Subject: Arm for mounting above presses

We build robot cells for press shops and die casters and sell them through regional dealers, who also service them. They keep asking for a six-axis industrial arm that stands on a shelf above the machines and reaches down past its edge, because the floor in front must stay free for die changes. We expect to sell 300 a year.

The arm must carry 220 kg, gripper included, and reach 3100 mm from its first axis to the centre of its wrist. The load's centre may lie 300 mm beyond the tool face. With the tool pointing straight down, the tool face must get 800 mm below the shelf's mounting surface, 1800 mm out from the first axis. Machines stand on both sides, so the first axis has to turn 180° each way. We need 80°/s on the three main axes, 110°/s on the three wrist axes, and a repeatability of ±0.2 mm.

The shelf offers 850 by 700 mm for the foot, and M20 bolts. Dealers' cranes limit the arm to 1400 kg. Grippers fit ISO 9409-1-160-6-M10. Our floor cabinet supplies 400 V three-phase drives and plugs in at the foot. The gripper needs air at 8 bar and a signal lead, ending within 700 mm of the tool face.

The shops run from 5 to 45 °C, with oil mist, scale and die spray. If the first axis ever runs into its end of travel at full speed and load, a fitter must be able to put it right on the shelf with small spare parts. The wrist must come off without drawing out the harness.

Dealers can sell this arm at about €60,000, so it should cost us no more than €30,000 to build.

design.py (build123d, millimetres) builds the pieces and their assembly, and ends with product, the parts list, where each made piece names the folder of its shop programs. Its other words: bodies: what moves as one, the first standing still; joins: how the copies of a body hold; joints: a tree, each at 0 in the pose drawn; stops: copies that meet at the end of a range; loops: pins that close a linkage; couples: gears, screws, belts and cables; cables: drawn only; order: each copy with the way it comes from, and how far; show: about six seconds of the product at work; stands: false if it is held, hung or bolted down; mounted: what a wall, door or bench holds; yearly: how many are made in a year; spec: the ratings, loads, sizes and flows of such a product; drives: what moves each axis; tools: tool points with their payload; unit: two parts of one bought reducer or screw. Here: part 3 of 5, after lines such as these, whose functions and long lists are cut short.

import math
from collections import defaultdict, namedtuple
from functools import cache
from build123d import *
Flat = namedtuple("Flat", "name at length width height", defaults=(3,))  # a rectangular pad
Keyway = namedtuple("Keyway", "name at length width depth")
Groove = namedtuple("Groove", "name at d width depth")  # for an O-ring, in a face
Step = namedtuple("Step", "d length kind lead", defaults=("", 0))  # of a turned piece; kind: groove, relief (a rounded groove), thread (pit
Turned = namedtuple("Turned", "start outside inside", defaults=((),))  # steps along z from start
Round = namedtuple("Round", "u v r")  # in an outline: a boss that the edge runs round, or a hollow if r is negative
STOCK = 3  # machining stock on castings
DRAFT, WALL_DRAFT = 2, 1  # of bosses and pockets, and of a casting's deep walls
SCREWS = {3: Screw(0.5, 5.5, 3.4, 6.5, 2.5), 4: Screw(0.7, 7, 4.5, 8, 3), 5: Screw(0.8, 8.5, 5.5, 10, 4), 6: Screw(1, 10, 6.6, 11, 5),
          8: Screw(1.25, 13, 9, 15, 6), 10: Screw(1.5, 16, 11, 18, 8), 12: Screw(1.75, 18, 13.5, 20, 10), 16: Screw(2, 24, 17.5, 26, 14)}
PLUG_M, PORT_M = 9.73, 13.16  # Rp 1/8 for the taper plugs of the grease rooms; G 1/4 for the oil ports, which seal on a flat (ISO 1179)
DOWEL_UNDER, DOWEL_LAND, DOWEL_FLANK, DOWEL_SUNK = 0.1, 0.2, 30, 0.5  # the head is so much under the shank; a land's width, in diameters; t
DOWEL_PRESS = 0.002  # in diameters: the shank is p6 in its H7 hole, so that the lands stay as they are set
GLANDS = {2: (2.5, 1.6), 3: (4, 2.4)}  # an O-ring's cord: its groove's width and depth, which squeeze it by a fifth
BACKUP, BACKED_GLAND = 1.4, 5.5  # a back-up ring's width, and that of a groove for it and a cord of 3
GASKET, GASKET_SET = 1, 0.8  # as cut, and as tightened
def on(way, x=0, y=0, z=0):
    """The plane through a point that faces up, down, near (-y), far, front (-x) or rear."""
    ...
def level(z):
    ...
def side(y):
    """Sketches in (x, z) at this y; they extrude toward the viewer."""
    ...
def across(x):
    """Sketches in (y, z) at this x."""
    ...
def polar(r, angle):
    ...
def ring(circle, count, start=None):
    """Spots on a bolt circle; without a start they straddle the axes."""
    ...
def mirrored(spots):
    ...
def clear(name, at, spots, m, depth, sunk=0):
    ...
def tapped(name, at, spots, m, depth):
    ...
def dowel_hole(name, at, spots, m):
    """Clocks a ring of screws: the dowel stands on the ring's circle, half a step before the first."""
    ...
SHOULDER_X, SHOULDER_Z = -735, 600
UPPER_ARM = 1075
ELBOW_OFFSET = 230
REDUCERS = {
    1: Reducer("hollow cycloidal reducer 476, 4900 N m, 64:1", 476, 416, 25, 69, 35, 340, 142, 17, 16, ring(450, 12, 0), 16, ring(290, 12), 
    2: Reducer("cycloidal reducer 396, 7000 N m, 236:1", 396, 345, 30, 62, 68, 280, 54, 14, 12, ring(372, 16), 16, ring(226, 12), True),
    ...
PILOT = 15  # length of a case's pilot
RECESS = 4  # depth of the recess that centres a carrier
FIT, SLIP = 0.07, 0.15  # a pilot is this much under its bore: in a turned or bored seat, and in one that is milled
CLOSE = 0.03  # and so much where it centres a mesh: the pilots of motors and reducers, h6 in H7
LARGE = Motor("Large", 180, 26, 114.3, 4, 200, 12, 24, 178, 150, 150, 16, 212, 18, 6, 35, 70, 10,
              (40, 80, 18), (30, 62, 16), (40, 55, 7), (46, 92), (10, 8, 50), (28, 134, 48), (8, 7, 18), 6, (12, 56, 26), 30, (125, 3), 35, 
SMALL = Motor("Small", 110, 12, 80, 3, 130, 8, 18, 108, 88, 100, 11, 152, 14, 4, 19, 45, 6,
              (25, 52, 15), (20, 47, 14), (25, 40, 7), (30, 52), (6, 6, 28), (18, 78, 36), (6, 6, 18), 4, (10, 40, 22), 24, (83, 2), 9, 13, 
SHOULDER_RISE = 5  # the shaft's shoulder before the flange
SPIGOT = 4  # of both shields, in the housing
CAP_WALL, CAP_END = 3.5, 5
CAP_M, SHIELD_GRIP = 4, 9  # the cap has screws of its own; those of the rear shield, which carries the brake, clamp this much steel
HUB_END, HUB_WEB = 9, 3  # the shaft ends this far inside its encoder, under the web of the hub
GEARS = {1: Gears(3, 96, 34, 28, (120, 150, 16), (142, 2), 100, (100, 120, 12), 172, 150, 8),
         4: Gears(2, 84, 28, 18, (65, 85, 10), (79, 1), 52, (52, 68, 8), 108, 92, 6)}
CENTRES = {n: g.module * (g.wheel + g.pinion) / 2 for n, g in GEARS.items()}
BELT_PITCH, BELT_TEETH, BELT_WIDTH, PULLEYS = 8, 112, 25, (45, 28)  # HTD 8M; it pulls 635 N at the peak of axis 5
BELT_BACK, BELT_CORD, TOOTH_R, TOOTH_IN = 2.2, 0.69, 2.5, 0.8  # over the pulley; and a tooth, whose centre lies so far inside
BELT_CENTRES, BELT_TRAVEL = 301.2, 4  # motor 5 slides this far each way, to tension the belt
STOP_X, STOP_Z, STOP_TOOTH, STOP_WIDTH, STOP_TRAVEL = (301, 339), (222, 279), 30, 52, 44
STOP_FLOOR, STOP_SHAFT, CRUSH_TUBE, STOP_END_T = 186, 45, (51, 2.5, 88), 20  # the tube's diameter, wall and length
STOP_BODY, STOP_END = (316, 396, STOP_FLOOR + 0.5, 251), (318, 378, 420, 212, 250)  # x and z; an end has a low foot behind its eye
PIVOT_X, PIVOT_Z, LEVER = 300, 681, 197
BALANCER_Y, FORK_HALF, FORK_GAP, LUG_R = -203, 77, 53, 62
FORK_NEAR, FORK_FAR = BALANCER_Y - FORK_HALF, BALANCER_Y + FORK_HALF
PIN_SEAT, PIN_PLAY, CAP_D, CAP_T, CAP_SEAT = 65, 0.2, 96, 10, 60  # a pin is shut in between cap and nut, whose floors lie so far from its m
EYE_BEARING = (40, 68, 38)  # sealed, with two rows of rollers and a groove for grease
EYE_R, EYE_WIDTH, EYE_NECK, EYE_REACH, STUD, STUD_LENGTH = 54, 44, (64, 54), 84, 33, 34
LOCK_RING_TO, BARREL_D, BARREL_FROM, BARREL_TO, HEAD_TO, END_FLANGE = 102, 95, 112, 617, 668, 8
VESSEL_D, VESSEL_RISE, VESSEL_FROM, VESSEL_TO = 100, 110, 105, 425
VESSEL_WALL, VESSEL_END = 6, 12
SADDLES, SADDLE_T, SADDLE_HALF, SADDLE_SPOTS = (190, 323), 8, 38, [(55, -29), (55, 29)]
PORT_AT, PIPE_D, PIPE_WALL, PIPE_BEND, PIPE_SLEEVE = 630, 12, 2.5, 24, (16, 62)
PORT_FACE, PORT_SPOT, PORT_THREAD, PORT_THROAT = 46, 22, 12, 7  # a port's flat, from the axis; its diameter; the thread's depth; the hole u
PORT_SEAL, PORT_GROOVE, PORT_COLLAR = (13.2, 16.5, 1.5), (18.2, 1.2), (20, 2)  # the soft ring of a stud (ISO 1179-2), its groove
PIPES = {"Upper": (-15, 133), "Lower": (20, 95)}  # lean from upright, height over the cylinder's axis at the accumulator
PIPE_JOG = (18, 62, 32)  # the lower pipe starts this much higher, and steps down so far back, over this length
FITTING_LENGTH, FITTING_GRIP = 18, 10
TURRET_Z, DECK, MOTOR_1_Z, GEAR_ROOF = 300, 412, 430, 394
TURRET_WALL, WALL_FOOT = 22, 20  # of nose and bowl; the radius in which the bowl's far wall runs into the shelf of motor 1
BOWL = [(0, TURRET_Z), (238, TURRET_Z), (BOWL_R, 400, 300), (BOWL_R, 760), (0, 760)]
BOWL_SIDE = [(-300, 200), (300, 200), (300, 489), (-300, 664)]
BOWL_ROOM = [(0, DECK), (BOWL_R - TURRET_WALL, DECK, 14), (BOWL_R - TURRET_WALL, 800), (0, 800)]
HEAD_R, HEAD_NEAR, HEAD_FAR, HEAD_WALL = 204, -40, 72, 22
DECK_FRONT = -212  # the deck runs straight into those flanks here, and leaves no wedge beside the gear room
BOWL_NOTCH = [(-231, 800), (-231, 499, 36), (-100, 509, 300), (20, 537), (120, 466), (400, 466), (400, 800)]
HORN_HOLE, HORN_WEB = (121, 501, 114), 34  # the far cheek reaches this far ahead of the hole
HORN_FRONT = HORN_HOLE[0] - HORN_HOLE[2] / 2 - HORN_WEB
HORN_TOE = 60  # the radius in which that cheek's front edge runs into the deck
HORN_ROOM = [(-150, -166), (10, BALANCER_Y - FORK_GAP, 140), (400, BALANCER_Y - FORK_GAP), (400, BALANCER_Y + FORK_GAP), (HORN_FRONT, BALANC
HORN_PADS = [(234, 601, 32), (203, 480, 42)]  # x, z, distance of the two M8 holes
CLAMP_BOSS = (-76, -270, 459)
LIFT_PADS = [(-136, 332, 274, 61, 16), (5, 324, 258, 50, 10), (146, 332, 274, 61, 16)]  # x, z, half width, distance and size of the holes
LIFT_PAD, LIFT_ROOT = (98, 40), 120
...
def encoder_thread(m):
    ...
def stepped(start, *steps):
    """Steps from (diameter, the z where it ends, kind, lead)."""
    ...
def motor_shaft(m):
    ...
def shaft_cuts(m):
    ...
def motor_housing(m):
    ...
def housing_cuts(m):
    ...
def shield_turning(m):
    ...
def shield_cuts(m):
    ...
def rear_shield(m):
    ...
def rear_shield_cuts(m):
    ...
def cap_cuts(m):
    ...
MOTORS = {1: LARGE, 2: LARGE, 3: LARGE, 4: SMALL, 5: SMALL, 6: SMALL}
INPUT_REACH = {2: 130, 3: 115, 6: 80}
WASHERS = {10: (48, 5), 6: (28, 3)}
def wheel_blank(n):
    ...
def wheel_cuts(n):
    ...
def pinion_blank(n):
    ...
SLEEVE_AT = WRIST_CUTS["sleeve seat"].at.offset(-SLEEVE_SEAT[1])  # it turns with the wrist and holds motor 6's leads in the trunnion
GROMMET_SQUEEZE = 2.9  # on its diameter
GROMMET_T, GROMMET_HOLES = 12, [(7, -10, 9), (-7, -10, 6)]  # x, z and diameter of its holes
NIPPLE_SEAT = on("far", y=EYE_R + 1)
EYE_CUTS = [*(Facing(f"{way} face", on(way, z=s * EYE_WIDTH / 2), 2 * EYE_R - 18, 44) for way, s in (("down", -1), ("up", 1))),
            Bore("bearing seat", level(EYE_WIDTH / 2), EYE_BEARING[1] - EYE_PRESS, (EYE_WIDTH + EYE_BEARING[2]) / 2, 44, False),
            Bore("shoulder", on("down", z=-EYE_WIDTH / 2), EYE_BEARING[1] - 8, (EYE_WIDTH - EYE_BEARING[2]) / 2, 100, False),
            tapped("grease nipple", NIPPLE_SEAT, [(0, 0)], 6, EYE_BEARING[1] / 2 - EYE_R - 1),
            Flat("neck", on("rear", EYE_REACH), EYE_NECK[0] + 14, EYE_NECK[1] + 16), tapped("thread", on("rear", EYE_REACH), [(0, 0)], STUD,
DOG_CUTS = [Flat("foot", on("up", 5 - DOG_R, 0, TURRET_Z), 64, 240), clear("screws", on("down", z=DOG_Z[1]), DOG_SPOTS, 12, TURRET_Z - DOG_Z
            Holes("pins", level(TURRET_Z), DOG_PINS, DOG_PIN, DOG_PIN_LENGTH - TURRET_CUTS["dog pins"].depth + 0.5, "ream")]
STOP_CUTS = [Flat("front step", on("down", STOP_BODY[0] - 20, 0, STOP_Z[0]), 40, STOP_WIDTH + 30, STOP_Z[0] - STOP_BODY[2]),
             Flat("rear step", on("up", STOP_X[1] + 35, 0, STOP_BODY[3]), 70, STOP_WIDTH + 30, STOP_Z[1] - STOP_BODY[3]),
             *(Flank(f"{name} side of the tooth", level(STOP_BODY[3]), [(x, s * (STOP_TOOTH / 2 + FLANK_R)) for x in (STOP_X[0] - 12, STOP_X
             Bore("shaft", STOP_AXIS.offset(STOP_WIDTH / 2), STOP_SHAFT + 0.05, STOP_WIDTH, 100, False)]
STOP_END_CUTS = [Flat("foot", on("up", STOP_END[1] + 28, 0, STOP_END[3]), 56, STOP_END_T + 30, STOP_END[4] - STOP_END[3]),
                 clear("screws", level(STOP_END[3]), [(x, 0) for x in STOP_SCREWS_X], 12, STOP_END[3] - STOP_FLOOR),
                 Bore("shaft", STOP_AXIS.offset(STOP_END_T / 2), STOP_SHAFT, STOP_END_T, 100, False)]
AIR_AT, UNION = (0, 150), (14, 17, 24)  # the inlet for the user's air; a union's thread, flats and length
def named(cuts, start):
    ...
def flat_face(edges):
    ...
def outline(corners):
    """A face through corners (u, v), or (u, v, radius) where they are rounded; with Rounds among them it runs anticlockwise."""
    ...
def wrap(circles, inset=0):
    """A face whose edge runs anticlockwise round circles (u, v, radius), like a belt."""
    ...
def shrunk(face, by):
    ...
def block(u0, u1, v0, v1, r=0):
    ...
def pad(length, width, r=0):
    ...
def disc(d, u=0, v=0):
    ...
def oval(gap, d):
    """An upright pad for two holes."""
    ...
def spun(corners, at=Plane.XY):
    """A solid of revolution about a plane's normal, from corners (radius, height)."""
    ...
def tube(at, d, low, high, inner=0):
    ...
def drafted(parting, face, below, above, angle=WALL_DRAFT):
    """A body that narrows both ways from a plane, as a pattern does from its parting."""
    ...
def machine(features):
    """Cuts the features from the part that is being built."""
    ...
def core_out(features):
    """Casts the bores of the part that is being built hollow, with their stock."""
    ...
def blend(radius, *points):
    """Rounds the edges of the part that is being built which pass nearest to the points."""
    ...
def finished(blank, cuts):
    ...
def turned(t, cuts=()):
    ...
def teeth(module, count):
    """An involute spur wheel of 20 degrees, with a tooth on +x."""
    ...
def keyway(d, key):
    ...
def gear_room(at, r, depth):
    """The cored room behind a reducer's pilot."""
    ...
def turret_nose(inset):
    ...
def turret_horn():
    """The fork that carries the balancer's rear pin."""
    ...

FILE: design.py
@cache
def turret_casting():
    shoulder = on("near", SHOULDER_X, 0, SHOULDER_Z)
    x0, x1, y0, y1, z0, _ = BOX_1
    with BuildPart() as hollow:
        add(turret_nose(TURRET_WALL))
        add(tube(shoulder, 2 * HEAD_R - 10, -100, 100), mode=Mode.SUBTRACT)
        add(tube(Plane.XY, 462, TURRET_Z - 30, DECK), mode=Mode.SUBTRACT)
        extrude(level(DECK) * block(DECK_FRONT, 0, -200, 200), TURRET_Z - DECK, mode=Mode.SUBTRACT)
        extrude(level(TURRET_Z - 30) * block(-330, 0, -200, 200), 80, mode=Mode.SUBTRACT)
    with BuildPart() as lug:  # the stop of axis 2
        extrude(shoulder.offset(-STOP_LUG_Y[1]) * outline(STOP_LUG), STOP_LUG_Y[1] - STOP_LUG_Y[0] - 3)
        extrude(STOP_FACE * pad(2 * BUFFER_2[0], 160), 2 * BUFFER_2_STEP, mode=Mode.SUBTRACT)
        extrude(shoulder.offset(-STOP_LUG_Y[0] - 10) * outline(UPRIGHT_LUG), STOP_LUG_Y[0] + 10 - UPRIGHT_LUG_Y)
        extrude(STOP_FACE * pad(STOP_LUG_Y[1] - STOP_LUG_Y[0], 160), 2 * BUFFER_2_STEP, mode=Mode.SUBTRACT)
    with BuildPart() as turret:
        add(spun(BOWL))
        add(drafted(side(0), outline(BOWL_SIDE), 300, 300), mode=Mode.INTERSECT)
        add(turret_nose(0))
        add(drafted(side(-300), outline(BOWL_NOTCH), 300 + y0 - 2, 0), mode=Mode.SUBTRACT)
        add(turret_horn())
        add(spun(BOWL_ROOM) - Solid.extrude(level(DECK) * block(HORN_FRONT, 400, BALANCER_Y + FORK_GAP, FORK_FAR), (0, 0, 400)), mode=Mode.SUBTRACT)
        extrude(level(DECK) * outline(HORN_ROOM), 400, mode=Mode.SUBTRACT)
        blend(HORN_TOE, (HORN_FRONT, (BALANCER_Y + FORK_GAP + FORK_FAR) / 2, DECK))
        extrude(side(-100) * disc(HORN_HOLE[2], *HORN_HOLE[:2]), 200, mode=Mode.SUBTRACT)
        add(hollow.part, mode=Mode.SUBTRACT)
        for y, way in ((FORK_NEAR + 5, 1), (FORK_FAR - 5, -1)):
            extrude(side(y) * disc(CAP_D + 8, PIVOT_X, PIVOT_Z), way * (5 + STOCK))
        for x, z, gap in HORN_PADS:
            add(drafted(on("near", x, FORK_NEAR + 2, z), oval(gap, 32), 0, 7, 20))
        add(drafted(on("near", CLAMP_BOSS[0], CLAMP_BOSS[1] + 46, CLAMP_BOSS[2]), oval(44, 36), 0, 46, 5))
        for x, y in PILLAR_SPOTS:
            add(drafted(on("up", x, y, DECK - 2), disc(28), 0, PILLAR_FOOT - DECK + 2, 10))
        # head for reducer 2, with the stop and the lugs of the motor's box
        add(spun([(0, -HEAD_FAR), (HEAD_R - 1.3, -HEAD_FAR, 6), (HEAD_R, 0), (HEAD_R - 0.8, STOCK - HEAD_NEAR), (0, STOCK - HEAD_NEAR)], shoulder))
        add(tube(MOTOR_2_SEAT, 232, -5, STOCK))
        add(lug.part)
        for x in (BOX_2[0] + BOX_SHEET + LUG_T / 2, BOX_2[1] - BOX_SHEET - LUG_T / 2):
            extrude(MOTOR_2_SEAT.offset(-5) * Pos(x, 0) * pad(LUG_T, LUG_WIDE, 3), LUG_HIGH + 5)
        # shelf for motor 1
        add(drafted(side(300), outline([(x0 - 6, MOTOR_1_Z - 6, WALL_FOOT), (400, MOTOR_1_Z - 6), (400, 900), (x0 - 6, 900)]), 0, 300 - y0 + 2), mode=Mode.SUBTRACT)
        extrude(level(DECK - 10) * block(x0, x1, y0, y1, 14), MOTOR_1_Z - DECK + 8)
        extrude(level(TURRET_Z + 5) * block(x1 - 16, x1 - 1, y0 + 16, y1 - 16, 5), DECK - TURRET_Z)
        extrude(MOTOR_1_SEAT.offset(-10) * pad(LARGE.frame + 4, LARGE.frame + 4, 12), 10 + STOCK)
        add(tube(MOTOR_1_SEAT, LARGE.pilot + 26, -104, -10))
        for x in (x0 + BOX_SHEET + LUG_T / 2, x1 - BOX_SHEET - LUG_T / 2):
            extrude(level(DECK) * Pos(x, 130) * pad(LUG_T, LUG_WIDE, 3), z0 + LUG_HIGH - DECK)
        add(tube(Plane.XY, 162, DECK - 5, MOTOR_1_Z + STOCK))
        # pads for the fork-lift brackets, and the seats under the bowl
        for x, z, y, _, _ in LIFT_PADS:
            for way, s in (("near", -1), ("far", 1)):
                add(drafted(on(way, x, s * LIFT_ROOT, z), pad(LIFT_PAD[0] + 4, LIFT_PAD[1] + 4, 8), 0, y + STOCK - LIFT_ROOT))
        add(tube(Plane.XY, REDUCERS[1].od - 2, TURRET_Z - STOCK, TURRET_Z + 5))
        extrude(level(TURRET_Z - STOCK) * outline([*DOG_PAD, *((u, -v) for u, v in DOG_PAD[::-1])]), DOG_PAD_T, dir=(0, 0, 1))
        add(gear_room(REDUCER_1_SEAT, REDUCERS[1], GEAR_ROOF + 4 - TURRET_Z), mode=Mode.SUBTRACT)
        add(tube(Plane.XY, 180, GEAR_ROOF - STOCK, DECK - 2))
        add(tube(Plane.XY, GEARS[1].tube + 6, GEAR_ROOF - 10, MOTOR_1_Z + 10), mode=Mode.SUBTRACT)
        add(spun([(0, -90), (LARGE.pilot / 2 + 1, -90, 6), (LARGE.pilot / 2 + 1, -24), (0, -24)], MOTOR_1_SEAT), mode=Mode.SUBTRACT)
        add(gear_room(REDUCER_2_SEAT, REDUCERS[2], HEAD_FAR - HEAD_WALL - HEAD_NEAR), mode=Mode.SUBTRACT)
        extrude(side(140) * disc(*TURRET_OUTLET), 100, mode=Mode.SUBTRACT)
        core_out(TURRET_CUTS.values())
    return turret.part


def make_turret():
    return finished(turret_casting(), TURRET_CUTS.values())


def arm_facet(way, inset):
    """What the slanted facet takes off the arm's upper (1) or lower (-1) outer edge."""
    y, over = ARM_OUT + inset, 10
    return Solid.make_loft([(across(x) * outline([(y - over, way * (z - over / FACET)), (y + 240 * FACET, way * (z + 240)), (y - over, way * (z + 240))])).outer_wire()
                            for x, z in CREASES])


def arm_beam(profile, inset):
    with BuildPart() as beam:
        add(drafted(side(ARM_PARTING), shrunk(outline(profile), inset), 200, 140))
        extrude(level(-300) * shrunk(outline(ARM_PLAN), inset), 600, mode=Mode.INTERSECT)
        add([arm_facet(1, inset), arm_facet(-1, inset)], mode=Mode.SUBTRACT)
        if not inset:
            blend(10, (-800, BOSS_Y, 146))
            blend(8, (-1235, -320, 0), *((x, y, s * z) for x, y, z in ((-1100, -328, 157), (-600, -329, 148), (-110, -300, 205)) for s in (1, -1)))
    return beam.part


@cache
def arm_casting():
    elbow = on("near", -UPPER_ARM)
    with BuildPart() as floor:  # the hub, whose face sweeps up into the scoop
        add(drafted(side(ARM_PARTING), wrap([(-240, 0, 158), (0, 0, HUB_R - 1)]), 200, 140))
        extrude(level(-300) * outline(SCOOP_FLOOR), 600, mode=Mode.INTERSECT)
        extrude(level(-300) * outline(ARM_PLAN), 600, mode=Mode.INTERSECT)
    with BuildPart() as room:
        add(arm_beam(ARM_SIDE, ARM_WALL))
        extrude(level(-300) * outline([(ARM_ROOM_END, -100), (ARM_ROOM_END, -400), (-205, -400), (-205, -256), (-130, -166, 20), (-150, -100)]), 600, mode=Mode.INTERSECT)
        extrude(side(-268) * (wrap([(SCOOP[0], SCOOP[1], SCOOP[2] + ARM_WALL), (0, -38, 146)]) - block(-400, -240, -300, 300)).faces()[0], 200, mode=Mode.SUBTRACT)
        extrude(level(-300) * outline([(-262, ARM_OUT - 10), (-62, -186), (-62, ARM_OUT - 10)]), 200, mode=Mode.SUBTRACT)
        extrude(level(SCOOP[1] - 6) * block(-300, -100, -268, -90), 12, mode=Mode.SUBTRACT)  # rib
        add(tube(side(0), REDUCERS[2].hub + 24, 0, 146), mode=Mode.SUBTRACT)
    with BuildPart() as pocket:  # in the root of the balancer's fork
        extrude(side(-50) * outline(FORK_POCKET_SIDE), 400)
        extrude(level(0) * outline(FORK_POCKET_PLAN), 300, mode=Mode.INTERSECT)
    with BuildPart() as arm:
        add(arm_beam(ARM_SKIN, 0))
        extrude(level(-300) * outline(LIP_SLOPE), 300 + SCOOP[1], mode=Mode.SUBTRACT)
        add(floor.part)
        add([room.part, pocket.part], mode=Mode.SUBTRACT)
        extrude(side(BALANCER_Y + FORK_GAP) * outline([(-76, 300), (-76, 150, 50), (0, 90), (120, 90), (120, 300)]), 2 * FORK_GAP, mode=Mode.SUBTRACT)
        add(drafted(side(ARM_OUT), wrap(ELBOW_RECESS), RECESS_FLOOR + 2 - ARM_OUT, 0), mode=Mode.SUBTRACT)
        add(tube(elbow, 236, -RECESS_FLOOR - 10, STOCK - RECESS_FLOOR))
        add(tube(elbow, 270, -BOSS_Y - STOCK, 10 - BOSS_Y, 190))
        add(drafted(elbow.offset(190), disc(117), 0, 10 - BOSS_Y - 190, DRAFT), mode=Mode.SUBTRACT)
        add(tube(side(0), 2 * HUB_R - 106, -HUB_Y - STOCK, 10 - HUB_Y, 210))
        add(spun([(0, 90), (79, 90), (77, 128, 10), (0, 128)], side(0)), mode=Mode.SUBTRACT)
        extrude(side(FORK_NEAR + 5) * disc(CAP_D + 8, 0, LEVER), 5 + STOCK)
        for x in ARM_PADS:
            add(drafted(on("near", x, ARM_OUT + 8), oval(ARM_PAD_GAP, 36), 0, ARM_OUT + 8 - ARM_PAD_Y + STOCK, 8))
        for x, z in ARM_BOSSES:
            for way in (1, -1):
                add(drafted(side(ARM_BOSS_Y + 28), disc(34, x, way * z), 0, 28, 8))
        for (x, z), face in ((TOP_PAD, pad(54, 30, 12)), (TOP_SCREW_AT, disc(22))):  # they straddle the parting
            add(drafted(on("near", x, ARM_PARTING, z), block(-40, 40, -20, 0), 20, 20) & Solid.extrude(on("up", x, ARM_PARTING, z - 12) * face, (0, 0, 20)))
        extrude(side(HUB_Y - 24) * outline(ARM_DOG), HUB_Y - 24 - ARM_DOG_Y)
        for corners, y in ((UPRIGHT_DOG, UPRIGHT_DOG_Y[0]), (UPRIGHT_ROOT, HUB_Y - 4)):
            extrude(UPRIGHT_TURN * (side(y) * outline(corners)), y - UPRIGHT_DOG_Y[1])
        extrude(on("near", BRACKET_PAD[0], -170, BRACKET_PAD[2]) * pad(44, 32, 10), -170 - BRACKET_PAD[1])
        add(drafted(on("near", RECESS_BOSS[0], RECESS_FLOOR + 10), oval(RECESS_GAP, 26), 0, RECESS_FLOOR + 10 - RECESS_BOSS[1], DRAFT))
        extrude(on("near", LIP_BOSS[0], LIP_BOSS[1] + 20, LIP_BOSS[2]) * disc(18), 20)
        core_out(ARM_CUTS.values())
    return arm.part


def make_upper_arm():
    return finished(arm_casting(), ARM_CUTS.values())


@cache
def elbow_casting():
    roll = on("up", -ELBOW_OFFSET)
    with BuildPart() as housing:
        add(spun([(GEARBOX_R - CHEEK_T, -240), (GEARBOX_R, -240), (GEARBOX_R, 200), (GEARBOX_R - CHEEK_T, 200)], roll))  # the cheek follows the gearbox round
        extrude(level(-300) * outline([(-420, -12), (-420, -200), (-100, -200), (-100, -80), (-300, -80), (-330, -12)]), 600, mode=Mode.INTERSECT)
        extrude(level(GEARBOX_Z) * block(*GUSSET_X, *GUSSET_Y), 200)
        add(drafted(side(0), outline(ELBOW_SIDE), 0, 200), mode=Mode.INTERSECT)
        for window in WINDOWS:
            add(drafted(side(DRUM_NEAR), outline(window), -DRUM_NEAR, 0), mode=Mode.SUBTRACT)
        add(spun([(0, -DRUM_FAR), (DRUM_R + 1, -DRUM_FAR, 8), (DRUM_R - 0.8, -DRUM_NEAR - 2, 6), (DRUM_R - 8, -DRUM_NEAR - 2), (DRUM_R - 8, STOCK - DRUM_NEAR), (0, STOCK - DRUM_NEAR)], side(0)))
        add(tube(MOTOR_3_SEAT, 232, -5, STOCK))
        extrude(on("far", 0, DRUM_FAR - 5, BOX_3[5] - BOX_SHEET - 3.25) * pad(60, 6.5, 1), LUG_HIGH + 5)
        add(spun([(0, GEARBOX_Z - STOCK), (145, GEARBOX_Z - STOCK), (145, GEARBOX_Z + 2), (GEARBOX_R, GEARBOX_Z + 2, 6), (GEARBOX_R, MOTOR_4_Z - 2), (0, MOTOR_4_Z - 2)], roll))
        front, far = GUSSET_X[0], GUSSET_Y[1]
        blend(GUSSET_TOE, (front, far - GUSSET_TOE, MOTOR_4_Z), (front + GUSSET_TOE, far, MOTOR_4_Z), (GEARBOX_R - ELBOW_OFFSET, far, ROOF_4))
        extrude(MOTOR_4_SEAT.offset(-68) * block(BOX_3[0] + ELBOW_OFFSET + BOX_SHEET, 64, -60, 64, 12), 66)
        extrude(MOTOR_4_SEAT.offset(-5) * pad(SMALL.frame + 2, SMALL.frame + 2, 12), 5 + STOCK)
        extrude(on("up", BOX_3[0] + BOX_SHEET + 6, CENTRES[4], MOTOR_4_Z - 5) * pad(12, 96, 2), LUG_HIGH + 5)
        add(tube(roll, 92, MOTOR_4_Z - 5, MOTOR_4_Z + STOCK))
        add(drafted(BUFFER_3_SEAT.offset(-100), pad(BUFFER_3_PAD[0] + 3, BUFFER_3_PAD[1] + 3, 8), 0, 100))
        for x, y, z, m in CHEEK_HOLES:
            add(drafted(side(y + 20), disc(2.2 * m + 2, x, z), 0, 20, DRAFT))
        for seat in CHEEK_PAD_SEATS:
            extrude(seat * oval(40, 22), -12)
        add(drafted(on("near", *CLAMP_PAD).offset(-104), Rot(0, 0, CLAMP_LEAN) * pad(38, 38, 10), 0, 104))
        add(drafted(on("near", *CLAMP_RIB[:3]), pad(*CLAMP_RIB[3:5], 4), 0, CLAMP_RIB[5], DRAFT))
        add(drafted(side(DRUM_NEAR), disc(ELBOW_POCKET[2], *ELBOW_POCKET[:2]), 38, 0, DRAFT), mode=Mode.SUBTRACT)
        add(gear_room(REDUCER_3_SEAT, REDUCERS[3], DRUM_FAR - DRUM_WALL - DRUM_NEAR), mode=Mode.SUBTRACT)
        add(gear_room(REDUCER_4_SEAT, REDUCERS[4], ROOF_4 + 4 - GEARBOX_Z), mode=Mode.SUBTRACT)
        add(tube(roll, 106, ROOF_4 - STOCK, MOTOR_4_Z - 5))
        add(tube(roll, GEARS[4].tube + 4, ROOF_4 - 10, MOTOR_4_Z + 10), mode=Mode.SUBTRACT)
        add(spun([(0, -PINION_POCKET), (18, -PINION_POCKET, 4), (18, -48), (SMALL.pilot / 2 + 1, -48), (SMALL.pilot / 2 + 1, -16), (0, -16)], MOTOR_4_SEAT), mode=Mode.SUBTRACT)
        core_out(ELBOW_CUTS.values())
    return housing.part


def make_elbow_housing():
    return finished(elbow_casting(), ELBOW_CUTS.values())


def cheek(r, inset=0):
    """The outline of a cheek of the wrist's fork, and of its cover."""
    u, v = CHEEK_HALF - CHEEK_CORNER, CHEEK_TOP - CHEEK_CORNER
    return wrap([(0, 0, r), (u, v, CHEEK_CORNER), (-u, v, CHEEK_CORNER)], inset)


@cache
def forearm_casting():
    (root_r, root_z), (waist_r, waist_z) = TUBE_ROOT, TUBE_WAIST
    flare, parting, holder = [(waist_z, waist_r, waist_r, 0), *TUBE_FLARE], across(0), HOLDER_SEAT.origin
    with BuildPart() as flange:  # its draft lies in its stock
        add(tube(Plane.XY, ROLL_FLANGE_D, root_z - 2 * STOCK, ROOT_Z + 2 * STOCK))
        add(drafted(parting, block(-200, 200, root_z - DRAFT_STOCK, ROOT_Z + DRAFT_STOCK), 150, 150), mode=Mode.INTERSECT)
    with BuildPart() as forearm:
        loft([side(FORK_Y[0] - STOCK) * cheek(CHEEK_R[0]), side(FORK_Y[1] + STOCK) * cheek(CHEEK_R[1])], ruled=True)
        add(drafted(parting, block(-200, 200, -200, CHEEK_TOP - 0.1), 150, 150), mode=Mode.INTERSECT)
        with BuildPart(mode=Mode.SUBTRACT):  # the slot widens from the parting; the reducer's boss stands into it
            for way in (1, -1):
                add(drafted(across(way * SLOT_REACH), shrunk(outline(SLOT), -SLOT_REACH * math.tan(math.radians(WALL_DRAFT))), SLOT_REACH * (way > 0), SLOT_REACH * (way < 0)))
            add(drafted(parting, block(SLOT_Y[1] - REDUCER_5_BOSS, 200, -200, 200), 150, 150) & tube(side(0), REDUCERS[5].od + 6, -200, 0), mode=Mode.SUBTRACT)
        loft([level(z) * Pos(0, y) * Face(Wire.make_ellipse(b + 0.01, a).rotate(Axis.Z, 90)) for z, a, b, y in flare])
        add([spun([(0, waist_z - 2), (waist_r - 1, waist_z - 2), (waist_r + 0.3, waist_z - 0.5), (root_r, root_z), (0, root_z)]), flange.part])
        for z in TUBE_PADS:
            add(drafted(on("front", TUBE_PAD_X + 20, 0, z), Rot(0, 0, 90) * oval(30, 25), 0, 20, 2 * DRAFT))
        for at in OUTLETS.values():
            add(drafted(at.offset(-15), disc(29), 0, 15, DRAFT))
        for x in (FORK_BOSS[0], -FORK_BOSS[0]):
            extrude(on("near", x, *FORK_BOSS[1:3]) * disc(FORK_BOSS[3]), -50)
        add(spun([(0, 350), (THROAT_D / 2, 350), (THROAT_D / 2, 400), (waist_r - TUBE_WALL, waist_z), (root_r - TUBE_WALL, root_z - 20), (ROOT_PILOT / 2 - STOCK, root_z), (0, root_z)]), mode=Mode.SUBTRACT)
        extrude(MOTOR_5_SEAT * pad(*MOTOR_5_ROOM), 300, both=True, mode=Mode.SUBTRACT)
        extrude(side(BELT_FLOOR) * wrap([(0, 60, 84), (0, BELT_CENTRES - 30, 80)]), -40, mode=Mode.SUBTRACT)  # belt
        for s in (1, -1):
            extrude(MOTOR_5_SEAT.offset(2) * Pos(s * (LEDGE_X + 4), 0) * pad(LEDGE[0] + 8, LEDGE[1], 4), LEDGE_T - 2)
            extrude(MOTOR_5_SEAT.offset(2) * Pos(s * LEDGE_X, 0) * pad(*LEDGE, 4), -2 - STOCK)
            extrude(HOLDER_SEAT * Pos(s * HOLDER_SPOTS[1][0], 0) * pad(22, 16, 4), -16)
        extrude(side(CABLE_WAY_Y) * block(-70, 70, 76, 260, 20), 30, mode=Mode.SUBTRACT)  # cable way
        extrude(HOLDER_SEAT * Pos(0, -4) * pad(HOLDER[0] + 4, HOLDER[1] + 10, 11), 50, mode=Mode.SUBTRACT)
        extrude(across(0) * outline([(holder.Y - 5, 350), (holder.Y + 40, 350), (holder.Y + 40, holder.Z + 38), (holder.Y, holder.Z + 9), (holder.Y - 5, holder.Z + 9)]), HOLDER_WINDOW[0] / 2, both=True, mode=Mode.SUBTRACT)
        core_out(FOREARM_CUTS.values())
    return forearm.part


def make_forearm():
    return finished(forearm_casting(), FOREARM_CUTS.values())


def plate_blank():
    with BuildPart() as plate:
        with BuildSketch():
            RectangleRounded(*MOTOR_PLATE)
            Circle(SMALL.pilot / 2 - STOCK, mode=Mode.SUBTRACT)
        extrude(amount=PLATE_T)
    return plate.part


def make_motor_plate():
    return finished(plate_blank(), PLATE_CUTS)


def cover_cuts(r):
    return {f.name: f for f in (Flat("joint face", on("down", 0, (CHEEK_TOP - r) / 2), 2 * r + 10, CHEEK_TOP + r + 10),
                                clear("screws", level(COVER_HIGH - 3), cover_spots(r), 5, COVER_HIGH - 3, COVER_HIGH - 3 - COVER_SEAT))}


def dome(face, height, edge):
    """A drafted body over a joint face and its stock, with a round edge: the outside of a cover, or the room in it."""
    with BuildPart() as body:
        extrude(level(-STOCK) * face, height + STOCK, taper=DRAFT)
        fillet(body.edges().group_by(Axis.Z)[-1], edge)
    return body.part


def cover_bodies(r):
    return dome(cheek(r), COVER_HIGH, 22), dome(cheek(r, COVER_RIM), COVER_HIGH - COVER_WALL, 8)


def hollowed(outside, room):
    return outside - room


def gasket_outline(rim, room, spots):
    return (rim - room - [disc(SCREWS[5].clear, *s) for s in spots]).faces()[0]


def cover_gasket(r):
    return gasket_outline(cheek(r), cheek(r, COVER_RIM), cover_spots(r))


def make_gasket(face):
    with BuildPart() as gasket:
        extrude(face, GASKET, dir=(0, 0, 1))
    return gasket.part


def make_near_cover():
    return finished(hollowed(*cover_bodies(CHEEK_R[0])), cover_cuts(CHEEK_R[0]).values())


def make_far_cover():
    return finished(hollowed(*cover_bodies(CHEEK_R[1])), cover_cuts(CHEEK_R[1]).values())


def crested(half, near, far, r):
    """A rounded oblong whose sides fall away from the parting at y = 0."""
    crest, fall = half + HOUSING_CREST, math.tan(math.radians(HOUSING_DRAFT))
    return outline(mirrored([(crest + near * fall, near, r), (crest, 0), (crest - far * fall, far, r)]))


def wrist_box(inset, corner):
    """The box round motor 6, which narrows to a waist above the reducer; with an inset, the room in it."""
    (waist, bottom), (_, narrow, _), (wide, full, _), (_, top) = HOUSING_SIDE
    near, far = HOUSING_FRONT[3][0], HOUSING_FRONT[2][0]
    if inset:
        small = block(inset - waist, waist - inset, inset - waist, far - inset, 14)
        large, rim = (block(inset - wide, wide - inset, near + inset, far - inset, r) for r in (corner, TAIL_CORNER))
        sections = (MOTOR_6_Z + STOCK, small), (narrow, small), (full, large), (TAIL_Z - 2 * TAIL_RIM, large), (TAIL_Z - TAIL_RIM, rim), (top + inset, rim)
    else:
        small, large = crested(waist, -waist, far, 14), crested(wide, near, far, corner)
        sections = (bottom, small), (narrow, small), (full, large), (top, large)
    return Solid.make_loft([(level(z) * face).outer_wire() for z, face in sections], True)

@cache
def wrist_casting():
    parting = side(0)
    with BuildPart() as housing:
        add(wrist_box(0, HOUSING_CORNER))
        add(spun(BARREL_6))
        add(spun([(0, 60), (DISC_R + 0.3, 60, 5), (DISC_R - 0.3, CARRIER_5_Y + RECESS + STOCK), (0, CARRIER_5_Y + RECESS + STOCK)], on("far")))
        for f in named(WRIST_CUTS, "grease"):
            extrude(f.at * disc(20), -24)
        add(drafted(side(-70), disc(2 * TRUNNION_BOSS[0] + 1), 0, STOCK - TRUNNION_BOSS[1] - 70))
        add(drafted(parting, outline(mirrored([(109, -162), (109, -70, 30), (94, -40)])), RIB_T / 2, RIB_T / 2, DRAFT))
        for x in RIBS_X:
            reach = math.sqrt(97 ** 2 - x ** 2) + (8 if x else 0)
            rib = Solid.extrude(across(x - RIB_T) * outline([(-reach, -156), (reach, -156), (62, -104), (40, -50), (-88, -50)]), (2 * RIB_T, 0, 0))
            add(rib & drafted(parting, Pos(x, -100) * pad(RIB_T + 3, 140), 110, 110))
        add(wrist_box(HOUSING_WALL, HOUSING_ROOM_CORNER), mode=Mode.SUBTRACT)
        seat, reach = WRIST_CUTS["seat of motor 6"], HOUSING_SIDE[0][0] - HOUSING_WALL
        corner = (block(33, reach, 33, reach) & pad(2 * reach, 2 * reach, 14)) - pad(seat.size - 2, seat.size - 2, seat.cutter / 2 - 1)
        for angle in range(0, 360, 90):  # the cutter does not reach the seat's corners, so they are cast low
            extrude(level(MOTOR_6_Z - 1.5) * Rot(0, 0, angle) * corner.faces()[0], STOCK + 1.5, dir=(0, 0, 1), mode=Mode.SUBTRACT)
        add(tube(side(0), 2 * TRUNNION_BOSS[0] - 2, -SLEEVE_AT.origin.Y, 88))
        add(drafted(on("far", y=CARRIER_5_Y + 10), disc(75), 16, 0, DRAFT), mode=Mode.SUBTRACT)
        add(gear_room(REDUCER_6_SEAT, REDUCERS[6], 32), mode=Mode.SUBTRACT)
        extrude(level(MOTOR_6_Z - MOTOR_6_WALL) * pad(SMALL.frame + 2, SMALL.frame + 2, 10), -20, mode=Mode.SUBTRACT)
        core_out(WRIST_CUTS.values())
    return housing.part


def make_wrist_housing():
    return finished(wrist_casting(), WRIST_CUTS.values())


TAIL_CUTS = {f.name: f for f in (Flat("joint face", on("down", 0, -12), 206, 172), clear("screws", level(COVER_SEAT + STOCK), TAIL_SPOTS, 5, COVER_SEAT + STOCK, STOCK))}


def tail_outlines():
    return block(-HOUSING_SIDE[2][0], HOUSING_SIDE[2][0], HOUSING_FRONT[3][0], HOUSING_FRONT[2][0], 24), block(-85, 85, -80, 56, 40)


def tail_gasket():
    return gasket_outline(*tail_outlines(), TAIL_SPOTS)


def tail_bodies():
    rim, room = tail_outlines()
    with BuildPart() as cap:
        add(dome(rim, TAIL_CAP, 20))
        for u, v in TAIL_SPOTS:  # the corners are stepped down for the screws
            extrude(level(COVER_SEAT + STOCK) * Pos(u + math.copysign(11, u), v + math.copysign(11, v)) * pad(40, 40, 9), TAIL_CAP, taper=-DRAFT, mode=Mode.SUBTRACT)
    return cap.part, dome(room, TAIL_CAP - TAIL_WALL, 10)


def make_tail_cap():
    return finished(hollowed(*tail_bodies()), TAIL_CUTS.values())


# ================================================================ motors
def shield_outside(m):
    with BuildPart() as shield:
        extrude(level(-m.shield - STOCK) * pad(m.frame, m.frame, m.corner), m.shield + 2 * STOCK, taper=1)
        extrude(level(STOCK) * disc(m.pilot + 2 * STOCK), m.rise, taper=DRAFT)
        extrude(level(-m.shield - STOCK) * disc(m.stator - 4 + 2 * STOCK), -SPIGOT, taper=DRAFT)
    return shield.part


def shield_room(m):
    low, wide, narrow = -m.shield - SPIGOT - STOCK, m.front[1] / 2 - STOCK, m.front[0] / 2 + 5 - STOCK
    return spun([(0, low), (wide, low), (wide, low + m.front[2], 3), (narrow, low + m.front[2], 3), (narrow, m.rise + STOCK), (0, m.rise + STOCK)])


def make_motor_shield(m):
    with BuildPart() as shield:
        add(shield_outside(m))
        add(turned(shield_turning(m)), mode=Mode.INTERSECT)
        machine(shield_cuts(m))
    return shield.part


def make_motor_housing(m):
    return turned(motor_housing(m), housing_cuts(m).values())


def make_motor_rear_shield(m):
    return turned(rear_shield(m), rear_shield_cuts(m).values())


def make_motor_shaft(m):
    return turned(motor_shaft(m), shaft_cuts(m))


@cache
def cap_moulding(m):
    face, end, inner = brake_face(m), cap_end(m), m.brake[1] / 2 + 2
    lean = (face - end) * math.tan(math.radians(1))
    with BuildPart() as cap:
        revolve(Plane.XZ * outline([(inner, face), (m.tube / 2, face), (m.tube / 2 - 0.1, face - CAP_END), (inner + CAP_WALL, face - CAP_END), (inner + CAP_WALL - lean, end, 6),
                                    (0, end), (0, end + CAP_END), (inner - lean, end + CAP_END, 2)]), Axis.Z)
        with Locations(*((u, v, face) for u, v in cap_spots(m))):
            Hole(SCREWS[CAP_M].clear / 2, CAP_END + 0.01)
    return cap.part


def make_motor_cap(m):
    return finished(cap_moulding(m), cap_cuts(m))


def make_stator(m):
    return tube(level(stack_top(m)), m.stator, -m.stack, 0, m.rotor[1] + 1.2)


def make_winding(m):
    """The end turns on one face of the stator."""
    return spun([(m.rotor[1] / 2 + 2, 0), (m.stator / 2 - 4, 0), (m.stator / 2 - 4, m.coil, 5), (m.rotor[1] / 2 + 2, m.coil, 5)])


def make_rotor(m):
    with BuildPart() as rotor:
        add(tube(level(stack_top(m)), m.rotor[1], -m.stack, 0, m.rotor[0]))
        with Locations(level(stack_top(m) - m.stack / 2)), PolarLocations(m.rotor[1] / 2, 8):  # gaps between the magnets
            Box(6, 2, m.stack, mode=Mode.SUBTRACT)
    return rotor.part


def make_brake(m):
    """Coil body and armature; the mounting face is z = 0 and the body lies toward +z."""
    bore, d, length = m.brake
    pocket, hub = d - 6 * m.brake_m, bore + 14
    with BuildPart() as brake:
        revolve(Plane.XZ * outline([(pocket / 2, 0), (d / 2, 0), (d / 2, length, 1), (bore / 2 + 1, length), (bore / 2 + 1, 25), (hub / 2 + 1, 25), (hub / 2 + 1, 7.2), (pocket / 2, 7.2)]), Axis.Z)
        machine([clear("screws", level(length), brake_spots(m), m.brake_m, length, m.brake_m + 1), encoder_thread(m)])
    return brake.part


def make_brake_disc(m):
    bore, d, _ = m.brake
    with BuildPart() as lining:
        add([tube(Plane.XY, d - 6 * m.brake_m - 2, 0.1, 7.1, bore), tube(Plane.XY, bore + 14, 0.1, 24, bore)])
        extrude(keyway(bore, m.brake_key), 24, mode=Mode.SUBTRACT)
    return lining.part


def make_encoder(m):
    bore, d, length = m.encoder
    with BuildPart() as encoder:
        add(tube(Plane.XY, d, 0, length))
        extrude(wrap([(u, v, 4) for u, v in encoder_spots(m)]), 2)
        add(tube(Plane.XY, bore + 6.4, 0, length), mode=Mode.SUBTRACT)
        with Locations(*((u, v, 2) for u, v in encoder_spots(m))):
            Hole(SCREWS[3].clear / 2)
    return encoder.part


def make_encoder_hub(m):
    bore, _, length = m.encoder
    return turned(Turned(0.5, stepped(0.5, (bore + 6, length - HUB_END + HUB_WEB)), stepped(0.5, (bore, length - HUB_END), (SCREWS[5].clear, length - HUB_END + HUB_WEB))))


def make_angled_socket(thread, d, reach, shank):
    """A keyed round socket whose mouth looks along +x."""
    with BuildPart() as socket:
        add([tube(Plane.XY, thread, -shank, 0), tube(Plane.XY, thread + 3, 0, d / 2 + 1)])
        add(tube(on("rear", z=d / 2 + 1), d, -thread / 2 - 2, reach))
        add(tube(on("rear", z=d / 2 + 1), d - 4, reach - 8, reach), mode=Mode.SUBTRACT)
        extrude(on("rear", reach - 8, 0, d - 1.5) * pad(2, 2), 8)
    return socket.part


def make_cable_plug(d, length):
    """For an angled socket of that diameter; the socket's mouth is z = 0."""
    with BuildPart() as plug:
        add([tube(Plane.XY, d - 4, -7, 0), spun([(0, 0), (d / 2, 0), (d / 2, 0.7 * length), (0.3 * d, length), (0, length)])])
        extrude(block(d / 2 - 3.7, d, -1.2, 1.2), -7, mode=Mode.SUBTRACT)
    return plug.part


# ================================================================ reducers and gears
def main_bearings(r):
    """The section of a reducer's two main bearings, and where they stand."""
    return r.bearing, (2 - min(r.back, PILOT), r.front - RECESS - 13 - r.bearing)


def slip_hole(f):
    """A reducer's side of a dowel."""
    return f._replace(d=f.d + 0.02, kind="drill")


def seal_ring_z(r):
    return -PILOT / 2 if r.back > PILOT else r.flange + PILOT / 2


def make_reducer_case(r):
    size, seats = main_bearings(r)
    body, nose = r.body / 2 - CLOSE / 2, r.front - RECESS - 3
    back = [(r.hub / 2 + 1, 2 - r.back), (body - 14, 2 - r.back), (body - 12, -PILOT), (body - 1, -PILOT), (body, 1 - PILOT)] if r.back > PILOT else [(r.hub / 2 + 1, -r.back), (body - 2, -r.back), (body - 2, -0.5)]
    with BuildPart() as case:
        revolve(Plane.XZ * outline([*back, (body, 0), (r.od / 2, 0), (r.od / 2, r.flange), (body, r.flange), (body, nose - 1), (body - 1, nose), (r.hub / 2 + 1, nose)]), Axis.Z)
        add([tube(level(z), r.hub + 2 + size, 0, size) for z in seats] + [tube(level(nose), r.hub + 14, -8, 0)], mode=Mode.SUBTRACT)
        add(tube(level(seal_ring_z(r)), r.body + 2, -2, 2, r.body - 4.8), mode=Mode.SUBTRACT)
        machine([case_thread(r) if r is REDUCERS[2] else clear("screws", level(r.flange), r.case_spots, r.case_m, r.flange - 0.99),
                 slip_hole(dowel_hole("case", level(r.flange), r.case_spots, r.case_m))._replace(depth=r.flange - 0.99)])
    return case.part


def case_thread(r):
    return tapped("screws", on("down"), r.case_spots, r.case_m, 1 - r.flange)


def carrier_holes(r):
    length = r.front + r.back
    if r.through:
        return clear("screws", on("down", z=-r.back), r.out_spots, r.out_m, length, length + 1.5 * r.out_m - (length + 1.5 * r.out_m - r.out_m - 1) // 10 * 10)
    return tapped("screws", level(r.front), r.out_spots, r.out_m, 2 * r.out_m)


def face_ring(r):
    """The middle of the O-ring in a carrier's face, if grease can reach that face: round the bore, or round the screws that pass through."""
    return r.bore + 22 if "hollow" in r.name else r.hub - 11 if r.through else 0


def make_reducer_carrier(r):
    size, seats = main_bearings(r)
    hub, hollow = r.hub / 2 - CLOSE / 2, "hollow" in r.name
    end = [(r.bore / 2, r.front)] if hollow else [(0, r.front), (0, r.front - 12), (r.bore / 2, r.front - 12)]
    with BuildPart() as carrier:
        revolve(Plane.XZ * outline([(r.bore / 2, -r.back), (hub - 2, -r.back), (hub, 2 - r.back), (hub, r.front - 1), (hub - 1, r.front), *end]), Axis.Z)
        add([tube(level(z), r.hub + 2, -0.05, size + 0.05, r.hub + 1.9 - size) for z in seats], mode=Mode.SUBTRACT)
        if r is REDUCERS[5]:
            add(tube(level(REDUCER_5_Y + r.flange - MOTOR_5_Y), INPUT_5_BEARING[0] + 0.2, -INPUT_5_BEARING[2] - 0.1, 0.1 - INPUT_5_BEARING[1]), mode=Mode.SUBTRACT)
        machine([carrier_holes(r), slip_hole(dowel_hole("carrier", level(r.front), r.out_spots, r.out_m)), *([Groove("face O-ring", level(r.front), face_ring(r), *GLANDS[3])] if face_ring(r) else [])])
    return carrier.part


def make_main_bearing(r):
    size = main_bearings(r)[0]
    return tube(Plane.XY, r.hub + 2 + size, 0, size, r.hub + 2 - size)


def make_reducer_seal(r):
    return make_lip_seal(r.hub - CLOSE, r.hub + 14, 8)


def make_reducer_o_ring(r):
    return make_seated_o_ring(r.body)


def make_face_o_ring(r):
    return make_o_ring(face_ring(r) - 3, 3)


def make_input_gear(n):
    """Keyed on the motor's shaft; its teeth, inside the reducer, are not drawn."""
    m, r = MOTORS[n], REDUCERS[n]
    with BuildPart() as gear:
        add(turned(Turned(SHOULDER_RISE, [Step(r.bore - 2, INPUT_REACH[n] - SHOULDER_RISE)],
                          stepped(SHOULDER_RISE, (m.shaft, m.reach + 1), (SCREWS[m.end_m].clear, m.reach + 1 + WASHERS[m.end_m][1]), (SCREWS[m.end_m].sink + 2, INPUT_REACH[n])))))
        extrude(keyway(m.shaft, m.key), m.reach + 1, mode=Mode.SUBTRACT)
    return gear.part


def centre_gear_thread(n):
    return tapped("screws", level(3), ring(GEARS[n].circle, 6), GEARS[n].m, -1.5 * GEARS[n].m)


def make_centre_gear(n):
    """The hollow input gear of reducers 1 and 4, under the wheel; its teeth are not drawn."""
    g, r = GEARS[n], REDUCERS[n]
    with BuildPart() as gear:
        add([tube(level(3), g.hub - FIT, -1.5 * g.m, 0, g.tube + 4), tube(level(3), r.bore - 2, -0.9 * (r.front + r.back), 0, g.tube + 4)])
        machine([centre_gear_thread(n)])
    return gear.part


INPUT_5_SEAT = Plane((0, MOTOR_5_Y, 0), (1, 0, 0), (0, 1, 0))  # the input shaft of reducer 5 ends as far out as the motor's
PULLEY_LOW = SMALL.reach - 21
INPUT_5_BEARING = (42, 6, 15)  # it locates that shaft in the carrier: diameter, from, to
INPUT_5_KEY = on("rear", SMALL.shaft / 2, 0, SMALL.reach - 1.5 - SMALL.brake_key[2] / 2)
INPUT_5_THREAD = tapped("end screw", level(SMALL.reach), [(0, 0)], SMALL.end_m, 2.4 * SMALL.end_m)


def make_input_shaft():
    return turned(Turned(-36, stepped(-36, (REDUCERS[5].bore - 0.2, INPUT_5_BEARING[1]), INPUT_5_BEARING[::2], (REDUCERS[5].bore - 0.2, PULLEY_LOW), (SMALL.shaft - 0.02, SMALL.reach))),
                  [Keyway("key", INPUT_5_KEY, SMALL.brake_key[2], SMALL.brake_key[0], 0.6 * SMALL.brake_key[1]), INPUT_5_THREAD])


def make_wheel(n):
    g = GEARS[n]
    with BuildPart() as wheel:
        add(turned(wheel_blank(n), wheel_cuts(n)))
        extrude(level(-1) * (disc(g.module * (g.wheel + 6)) - teeth(g.module, g.wheel)).faces()[0], g.face + 2, mode=Mode.SUBTRACT)
    return wheel.part


def make_pinion(n):
    g, m = GEARS[n], MOTORS[n]
    with BuildPart() as pinion:
        add(turned(pinion_blank(n)))
        extrude(level(m.reach + 2) * (disc(g.module * (g.pinion + 6)) - teeth(g.module, g.pinion)).faces()[0], -g.face - 6, mode=Mode.SUBTRACT)
        extrude(keyway(m.shaft, m.key), m.reach + 2, mode=Mode.SUBTRACT)
    return pinion.part


def pulley_r(count):
    return count * BELT_PITCH / (2 * math.pi) - BELT_CORD


def make_pulley(count, start, flange):
    """Only the motor's has flanges, so the belt is hooked over that one and slid on to the other."""
    r, low, seat = pulley_r(count), PULLEY_LOW, SMALL.reach + 1
    with BuildPart() as pulley:
        with BuildSketch(level(low + 1.5)):
            Circle(r)
            with PolarLocations(r - TOOTH_IN, count):
                Circle(TOOTH_R + 0.1, mode=Mode.SUBTRACT)
        extrude(amount=BELT_WIDTH + 1)
        add([tube(Plane.XY, 36, start, low + 2), *(tube(level(z), 2 * (r + flange), 0, 1.5) for z in (low, low + BELT_WIDTH + 2.5) if flange)])
        add([tube(Plane.XY, SMALL.shaft, 0, seat), tube(Plane.XY, WASHERS[SMALL.end_m][0] + 2, seat, 70)], mode=Mode.SUBTRACT)
        extrude(keyway(SMALL.shaft, SMALL.key), seat, mode=Mode.SUBTRACT)
    return pulley.part


def make_belt():
    """The large pulley lies on the origin and the small one up +y; only the teeth of the free runs are drawn."""
    large, small = (pulley_r(count) for count in PULLEYS)
    lean = math.degrees(math.asin((large - small) / BELT_CENTRES))
    with BuildPart() as belt:
        with BuildSketch():
            with Locations(*(Rot(0, 0, s * lean) * Pos(s * (large - TOOTH_IN), k * BELT_PITCH) for s in (1, -1) for k in range(4, int(BELT_CENTRES / BELT_PITCH) - 2))):
                Circle(TOOTH_R)
            add(wrap([(0, 0, large + BELT_BACK), (0, BELT_CENTRES, small + BELT_BACK)]) - wrap([(0, 0, large), (0, BELT_CENTRES, small)]))
        extrude(amount=BELT_WIDTH)
    return belt.part


# ================================================================ balancer
@cache
def eye_casting():
    half, end, boss = EYE_NECK[0] / 2, EYE_REACH + STOCK, EYE_WIDTH / 2 + STOCK
    with BuildPart() as eye:
        extrude(outline([Round(0, 0, EYE_R), (58, -half, 20), (end, -half), (end, half), (58, half, 20)]), EYE_WIDTH / 2 - 2, both=True, taper=DRAFT)
        extrude(block(EYE_R - 7, end, -half, half), EYE_NECK[1] / 2, both=True, taper=DRAFT)
        extrude(disc(2 * EYE_R - 22), boss, both=True, taper=DRAFT)
        extrude(block(-8, 8, EYE_R - 6, NIPPLE_SEAT.origin.Y), 8, both=True, taper=1)
        for way in (1, -1):
            extrude(level(way * boss) * disc(EYE_BEARING[1] - 12), -way * boss, taper=DRAFT, mode=Mode.SUBTRACT)
    return eye.part


def make_eye():
    return finished(eye_casting(), EYE_CUTS)


def saddle_outline(gap):
    with BuildSketch() as saddle:
        add(block(BARREL_D / 2 - 20, VESSEL_RISE - VESSEL_D / 2 + 20, -SADDLE_HALF, SADDLE_HALF))
        add([disc(BARREL_D + gap), disc(VESSEL_D + 1 - gap, VESSEL_RISE)], mode=Mode.SUBTRACT)
        add(block(BARREL_D / 2 - 15, VESSEL_RISE - VESSEL_D / 2 + 15, -SADDLE_HALF, SADDLE_HALF), mode=Mode.INTERSECT)
    return saddle.sketch.faces()[0]


def make_saddle():
    with BuildPart() as saddle:
        extrude(saddle_outline(0), SADDLE_T)
        with Locations(*((u, v, SADDLE_T) for u, v in SADDLE_SPOTS)):
            Hole(SCREWS[6].clear / 2)
    return saddle.part


VESSEL_THREADS = [*(tapped("lug", level(z), SADDLE_SPOTS, 6, -10) for z in SADDLES), tapped("ports", level(VESSEL_TO), [polar(rise, lean) for lean, rise in PIPES.values()], PORT_M, -VESSEL_END)]


def make_accumulator():
    axis = on("up", VESSEL_RISE)
    with BuildPart() as vessel:
        add(spun([(0, VESSEL_FROM), (VESSEL_D / 2, VESSEL_FROM, 3), (VESSEL_D / 2, VESSEL_TO, 0.6), (0, VESSEL_TO)], axis))
        for z in SADDLES:
            extrude(level(z) * saddle_outline(3), -10)
        add(tube(axis, VESSEL_D - 2 * VESSEL_WALL, VESSEL_FROM + VESSEL_END, VESSEL_TO - VESSEL_END), mode=Mode.SUBTRACT)
        add(tube(axis, 26, VESSEL_FROM, VESSEL_FROM + 4, 12), mode=Mode.SUBTRACT)  # the filling valve, sunk in the gas end
        machine(VESSEL_THREADS)
    return vessel.part


def pipe_run(name):
    """The corners of a pipe, from the cylinder's fitting up and back to the accumulator's."""
    inset = FITTING_LENGTH - FITTING_GRIP
    up, back = PIPES[name][1] - PORT_FACE - inset, PORT_AT - VESSEL_TO - inset
    step, start, length = PIPE_JOG
    return [(0, 0), *([(up + step, 0), (up + step, -start), (up, -start - length)] if name == "Lower" else [(up, 0)]), (up, -back)]


def make_pipe(name):
    with BuildPart() as pipe:
        with BuildLine(Plane.XZ):
            FilletPolyline(*pipe_run(name), radius=PIPE_BEND)
        with BuildSketch(Plane.YZ):
            Circle(PIPE_D / 2)
            Circle(PIPE_D / 2 - PIPE_WALL, mode=Mode.SUBTRACT)
        sweep()
    return pipe.part


def port_stud(flats, height):
    """G 1/4 to ISO 1179-2: the thread, a collar with the groove of its seal, and a hexagon."""
    with BuildPart() as stud:
        with BuildSketch(level(PORT_COLLAR[1])):
            RegularPolygon(flats / 2, 6, major_radius=False)
        extrude(amount=height - PORT_COLLAR[1])
        add(tube(Plane.XY, PORT_COLLAR[0], 0, PORT_COLLAR[1]))
        add(tube(Plane.XY, PORT_GROOVE[0], 0, PORT_GROOVE[1]), mode=Mode.SUBTRACT)
        add(tube(Plane.XY, PORT_M, 0.5 - PORT_THREAD, PORT_COLLAR[1]))
    return stud.part


def make_pipe_fitting():
    with BuildPart() as fitting:
        add(port_stud(22, FITTING_LENGTH))
        add([tube(Plane.XY, PIPE_D - 2 * PIPE_WALL, -PORT_THREAD, FITTING_LENGTH), tube(level(FITTING_LENGTH), PIPE_D, -FITTING_GRIP, 0)], mode=Mode.SUBTRACT)
    return fitting.part


def make_gauge():
    with BuildPart() as gauge:
        add([port_stud(21, 14), spun([(0, 14), (25, 14, 2), (25, 40), (23, 40), (23, 38), (0, 38)])])
    return gauge.part


def make_filling_valve():
    """With its cap."""
    with BuildPart() as valve:
        add([port_stud(21, 9), spun([(0, 9), (7, 9), (7, 13), (9.5, 13), (9.5, 33, 2), (0, 33)])])
    return valve.part


def make_backup_ring(seat):
    """Slit, to be sprung into the groove of a cord of 3 on a shaft that goes into this bore; the slit is not drawn"""
    return make_ring(seat - 2 * GLANDS[3][1], seat - 0.02, BACKUP, 0)


GREASE_NIPPLE_D = 6  # thread, major diameter
GREASE_NIPPLE_DEEP = 5.5  # length of the thread
GREASE_NIPPLE_AF = 7  # hexagon, across flats
GREASE_NIPPLE_BODY = 3  # height of the hexagon
GREASE_NIPPLE_ANGLE = 0  # the head's lean from the thread's axis
GREASE_NIPPLE_Z = 3  # height at which the head's axis leaves the thread's
GREASE_NIPPLE_OUT = 0  # along the head's axis to its foot
GREASE_NIPPLE_HEAD = 6.5  # diameter of the head's bead, which the coupler grips


def make_grease_nipple():
    lean = math.radians(GREASE_NIPPLE_ANGLE)
    along = (math.sin(lean), 0, math.cos(lean))
    with BuildPart() as nipple:
        Cylinder(GREASE_NIPPLE_D / 2, GREASE_NIPPLE_DEEP, align=(Align.CENTER, Align.CENTER, Align.MAX))
        chamfer(nipple.edges().group_by(Axis.Z)[0], 0.6)
        with BuildSketch():
            RegularPolygon(GREASE_NIPPLE_AF / 2, 6, major_radius=False, rotation=30)  # a flat faces +x
        extrude(amount=GREASE_NIPPLE_BODY)
        with BuildSketch(Plane(origin=(0, 0, GREASE_NIPPLE_Z), x_dir=(along[2], 0, -along[0]), z_dir=(0, -1, 0))):  # half the head
            f = GREASE_NIPPLE_OUT
            Polygon((0, 0), (3, 0), (3, f), (2.45, f + 1.4), (2.45, f + 2.8), (GREASE_NIPPLE_HEAD / 2, f + 3.8), (GREASE_NIPPLE_HEAD / 2, f + 4.9), (1.6, f + 7.5), (0, f + 7.5), align=None)
        revolve(axis=Axis((0, 0, GREASE_NIPPLE_Z), along))
        with Locations(Plane(origin=(0, 0, GREASE_NIPPLE_Z), x_dir=(along[2], 0, -along[0]), z_dir=along).offset(GREASE_NIPPLE_OUT + 7.5)):
            Cylinder(1, 1, mode=Mode.SUBTRACT)
            with Locations((0, 0, -0.9)):
                Sphere(0.9)  # the ball that closes it
        with Locations((0, 0, -GREASE_NIPPLE_DEEP)):
            Cylinder(1.25, GREASE_NIPPLE_DEEP + GREASE_NIPPLE_Z, align=(Align.CENTER, Align.CENTER, Align.MIN), mode=Mode.SUBTRACT)
    return nipple.part


# ================================================================ small pieces and standard parts
def dog_foot():
    with BuildSketch() as foot:
        SlotArc(Edge.make_circle(DOG_R, start_angle=180 - DOG_ARC / 2, end_angle=180 + DOG_ARC / 2), DOG_WIDTH)
    return flat_face(foot.sketch.edges())


@cache
def dog_casting():
    with BuildPart() as dog:
        extrude(level(DOG_Z[1]) * dog_foot(), TURRET_Z + STOCK - DOG_Z[1], taper=DRAFT)
        extrude(on("down", z=DOG_Z[1]) * outline([(-r, -v, *more) for r, v, *more in DOG_FINGER][::-1] + [(-r, v, *more) for r, v, *more in DOG_FINGER]), DOG_Z[1] - DOG_Z[0], taper=DRAFT, dir=(0, 0, -1))
    return dog.part


def make_stop_dog():
    return finished(dog_casting(), DOG_CUTS)


def stop_blank():
    return Solid.make_box(STOP_BODY[1] - STOP_X[0], STOP_WIDTH, STOP_Z[1] - STOP_BODY[2], on("up", STOP_X[0], -STOP_WIDTH / 2, STOP_BODY[2]))


def make_stop_block():
    return finished(stop_blank(), STOP_CUTS)


def stop_end_blank():
    return Solid.make_box(STOP_END[2] - STOP_END[0], STOP_END_T, STOP_END[4] - STOP_FLOOR, on("up", STOP_END[0], -STOP_END_T / 2, STOP_FLOOR))


def make_stop_end():
    return finished(stop_end_blank(), STOP_END_CUTS)


def make_crush_tube():
    d, wall, length = CRUSH_TUBE
    with BuildPart() as crush:
        with BuildSketch():
            Circle(d / 2)
            Circle(d / 2 - wall, mode=Mode.SUBTRACT)
        extrude(amount=length)
    return crush.part


def make_pin(d, length, edge):
    return spun([(0, 0), (d / 2 - edge, 0), (d / 2, edge), (d / 2, length - edge), (d / 2 - edge, length), (0, length)])


def make_dowel(d):
    """A round shank, and a diamond head with its lands on y."""
    shank, edge, land, slope = d * (1 + DOWEL_PRESS) / 2, d / 10, DOWEL_LAND * d / 2, math.tan(math.radians(DOWEL_FLANK))
    half = land + slope * math.sqrt(((d - DOWEL_UNDER) / 2) ** 2 - land ** 2)
    with BuildPart() as pin:
        add(make_pin(d - DOWEL_UNDER, 2 * d, edge))
        extrude(outline([(half, 0), (0, half / slope), (-half, 0), (0, -half / slope)]), 2 * d, mode=Mode.INTERSECT)
        add(spun([(0, 0), (d / 2 - edge, 0), (shank, edge), (shank, d - DOWEL_SUNK), (0, d - DOWEL_SUNK)]))
    return pin.part


def make_union():
    """A hose of 8 is pushed into each end."""
    thread, flats, length = UNION
    with BuildPart() as union:
        add(make_hexagon(flats, 10, thread, length - 10))
        add(tube(Plane.XY, 6, 10 - length, 10), mode=Mode.SUBTRACT)
        add([tube(Plane.XY, 8, z, z + 8) for z in (10 - length, 2)], mode=Mode.SUBTRACT)
    return union.part


def make_split_grommet():
    with BuildPart() as grommet:
        extrude(disc(SLEEVE_BORE + GROMMET_SQUEEZE), GROMMET_T)
        for u, v, d in GROMMET_HOLES:
            extrude(disc(d, u, v), GROMMET_T, mode=Mode.SUBTRACT)
    return grommet.part


def make_block(size, spots, m, corner=3, sink=None):
    """A buffer, a connector or a frame, with its sunk screws."""
    with BuildPart() as piece:
        extrude(pad(*size[:2], corner), size[2])
        machine([clear("screws", level(size[2]), spots, m, size[2], sink or BUFFER_SINK[m])])
    return piece.part


def junction_mouth(signal, way):
    """One of the wrist connector's four sockets, in its own frame; way: 1 toward the forearm's root, -1 toward the wrist."""
    return Plane((JUNCTION_X[signal], way * JUNCTION[1] / 2, JUNCTION_HIGH), (0, 0, 1), (0, way, 0))

def make_wrist_connector():
    with BuildPart() as connector:
        add(make_block(JUNCTION, JUNCTION_SPOTS, 5))
        for signal, d in enumerate(PLUG_D):
            for way in (1, -1):
                add(tube(junction_mouth(signal, way), d - 4, -8, 0), mode=Mode.SUBTRACT)
                extrude(junction_mouth(signal, way) * Pos(d / 2 - 2.5, 0) * pad(2, 2), -8)  # key
    return connector.part


def make_cable_holder():
    """Its two halves are drawn closed"""
    with BuildPart() as holder:
        add(make_block(HOLDER, HOLDER_SPOTS, 5, 9, HOLDER_SINK))
        extrude(pad(*HOLDER_WINDOW, 5), HOLDER[2], mode=Mode.SUBTRACT)
    return holder.part
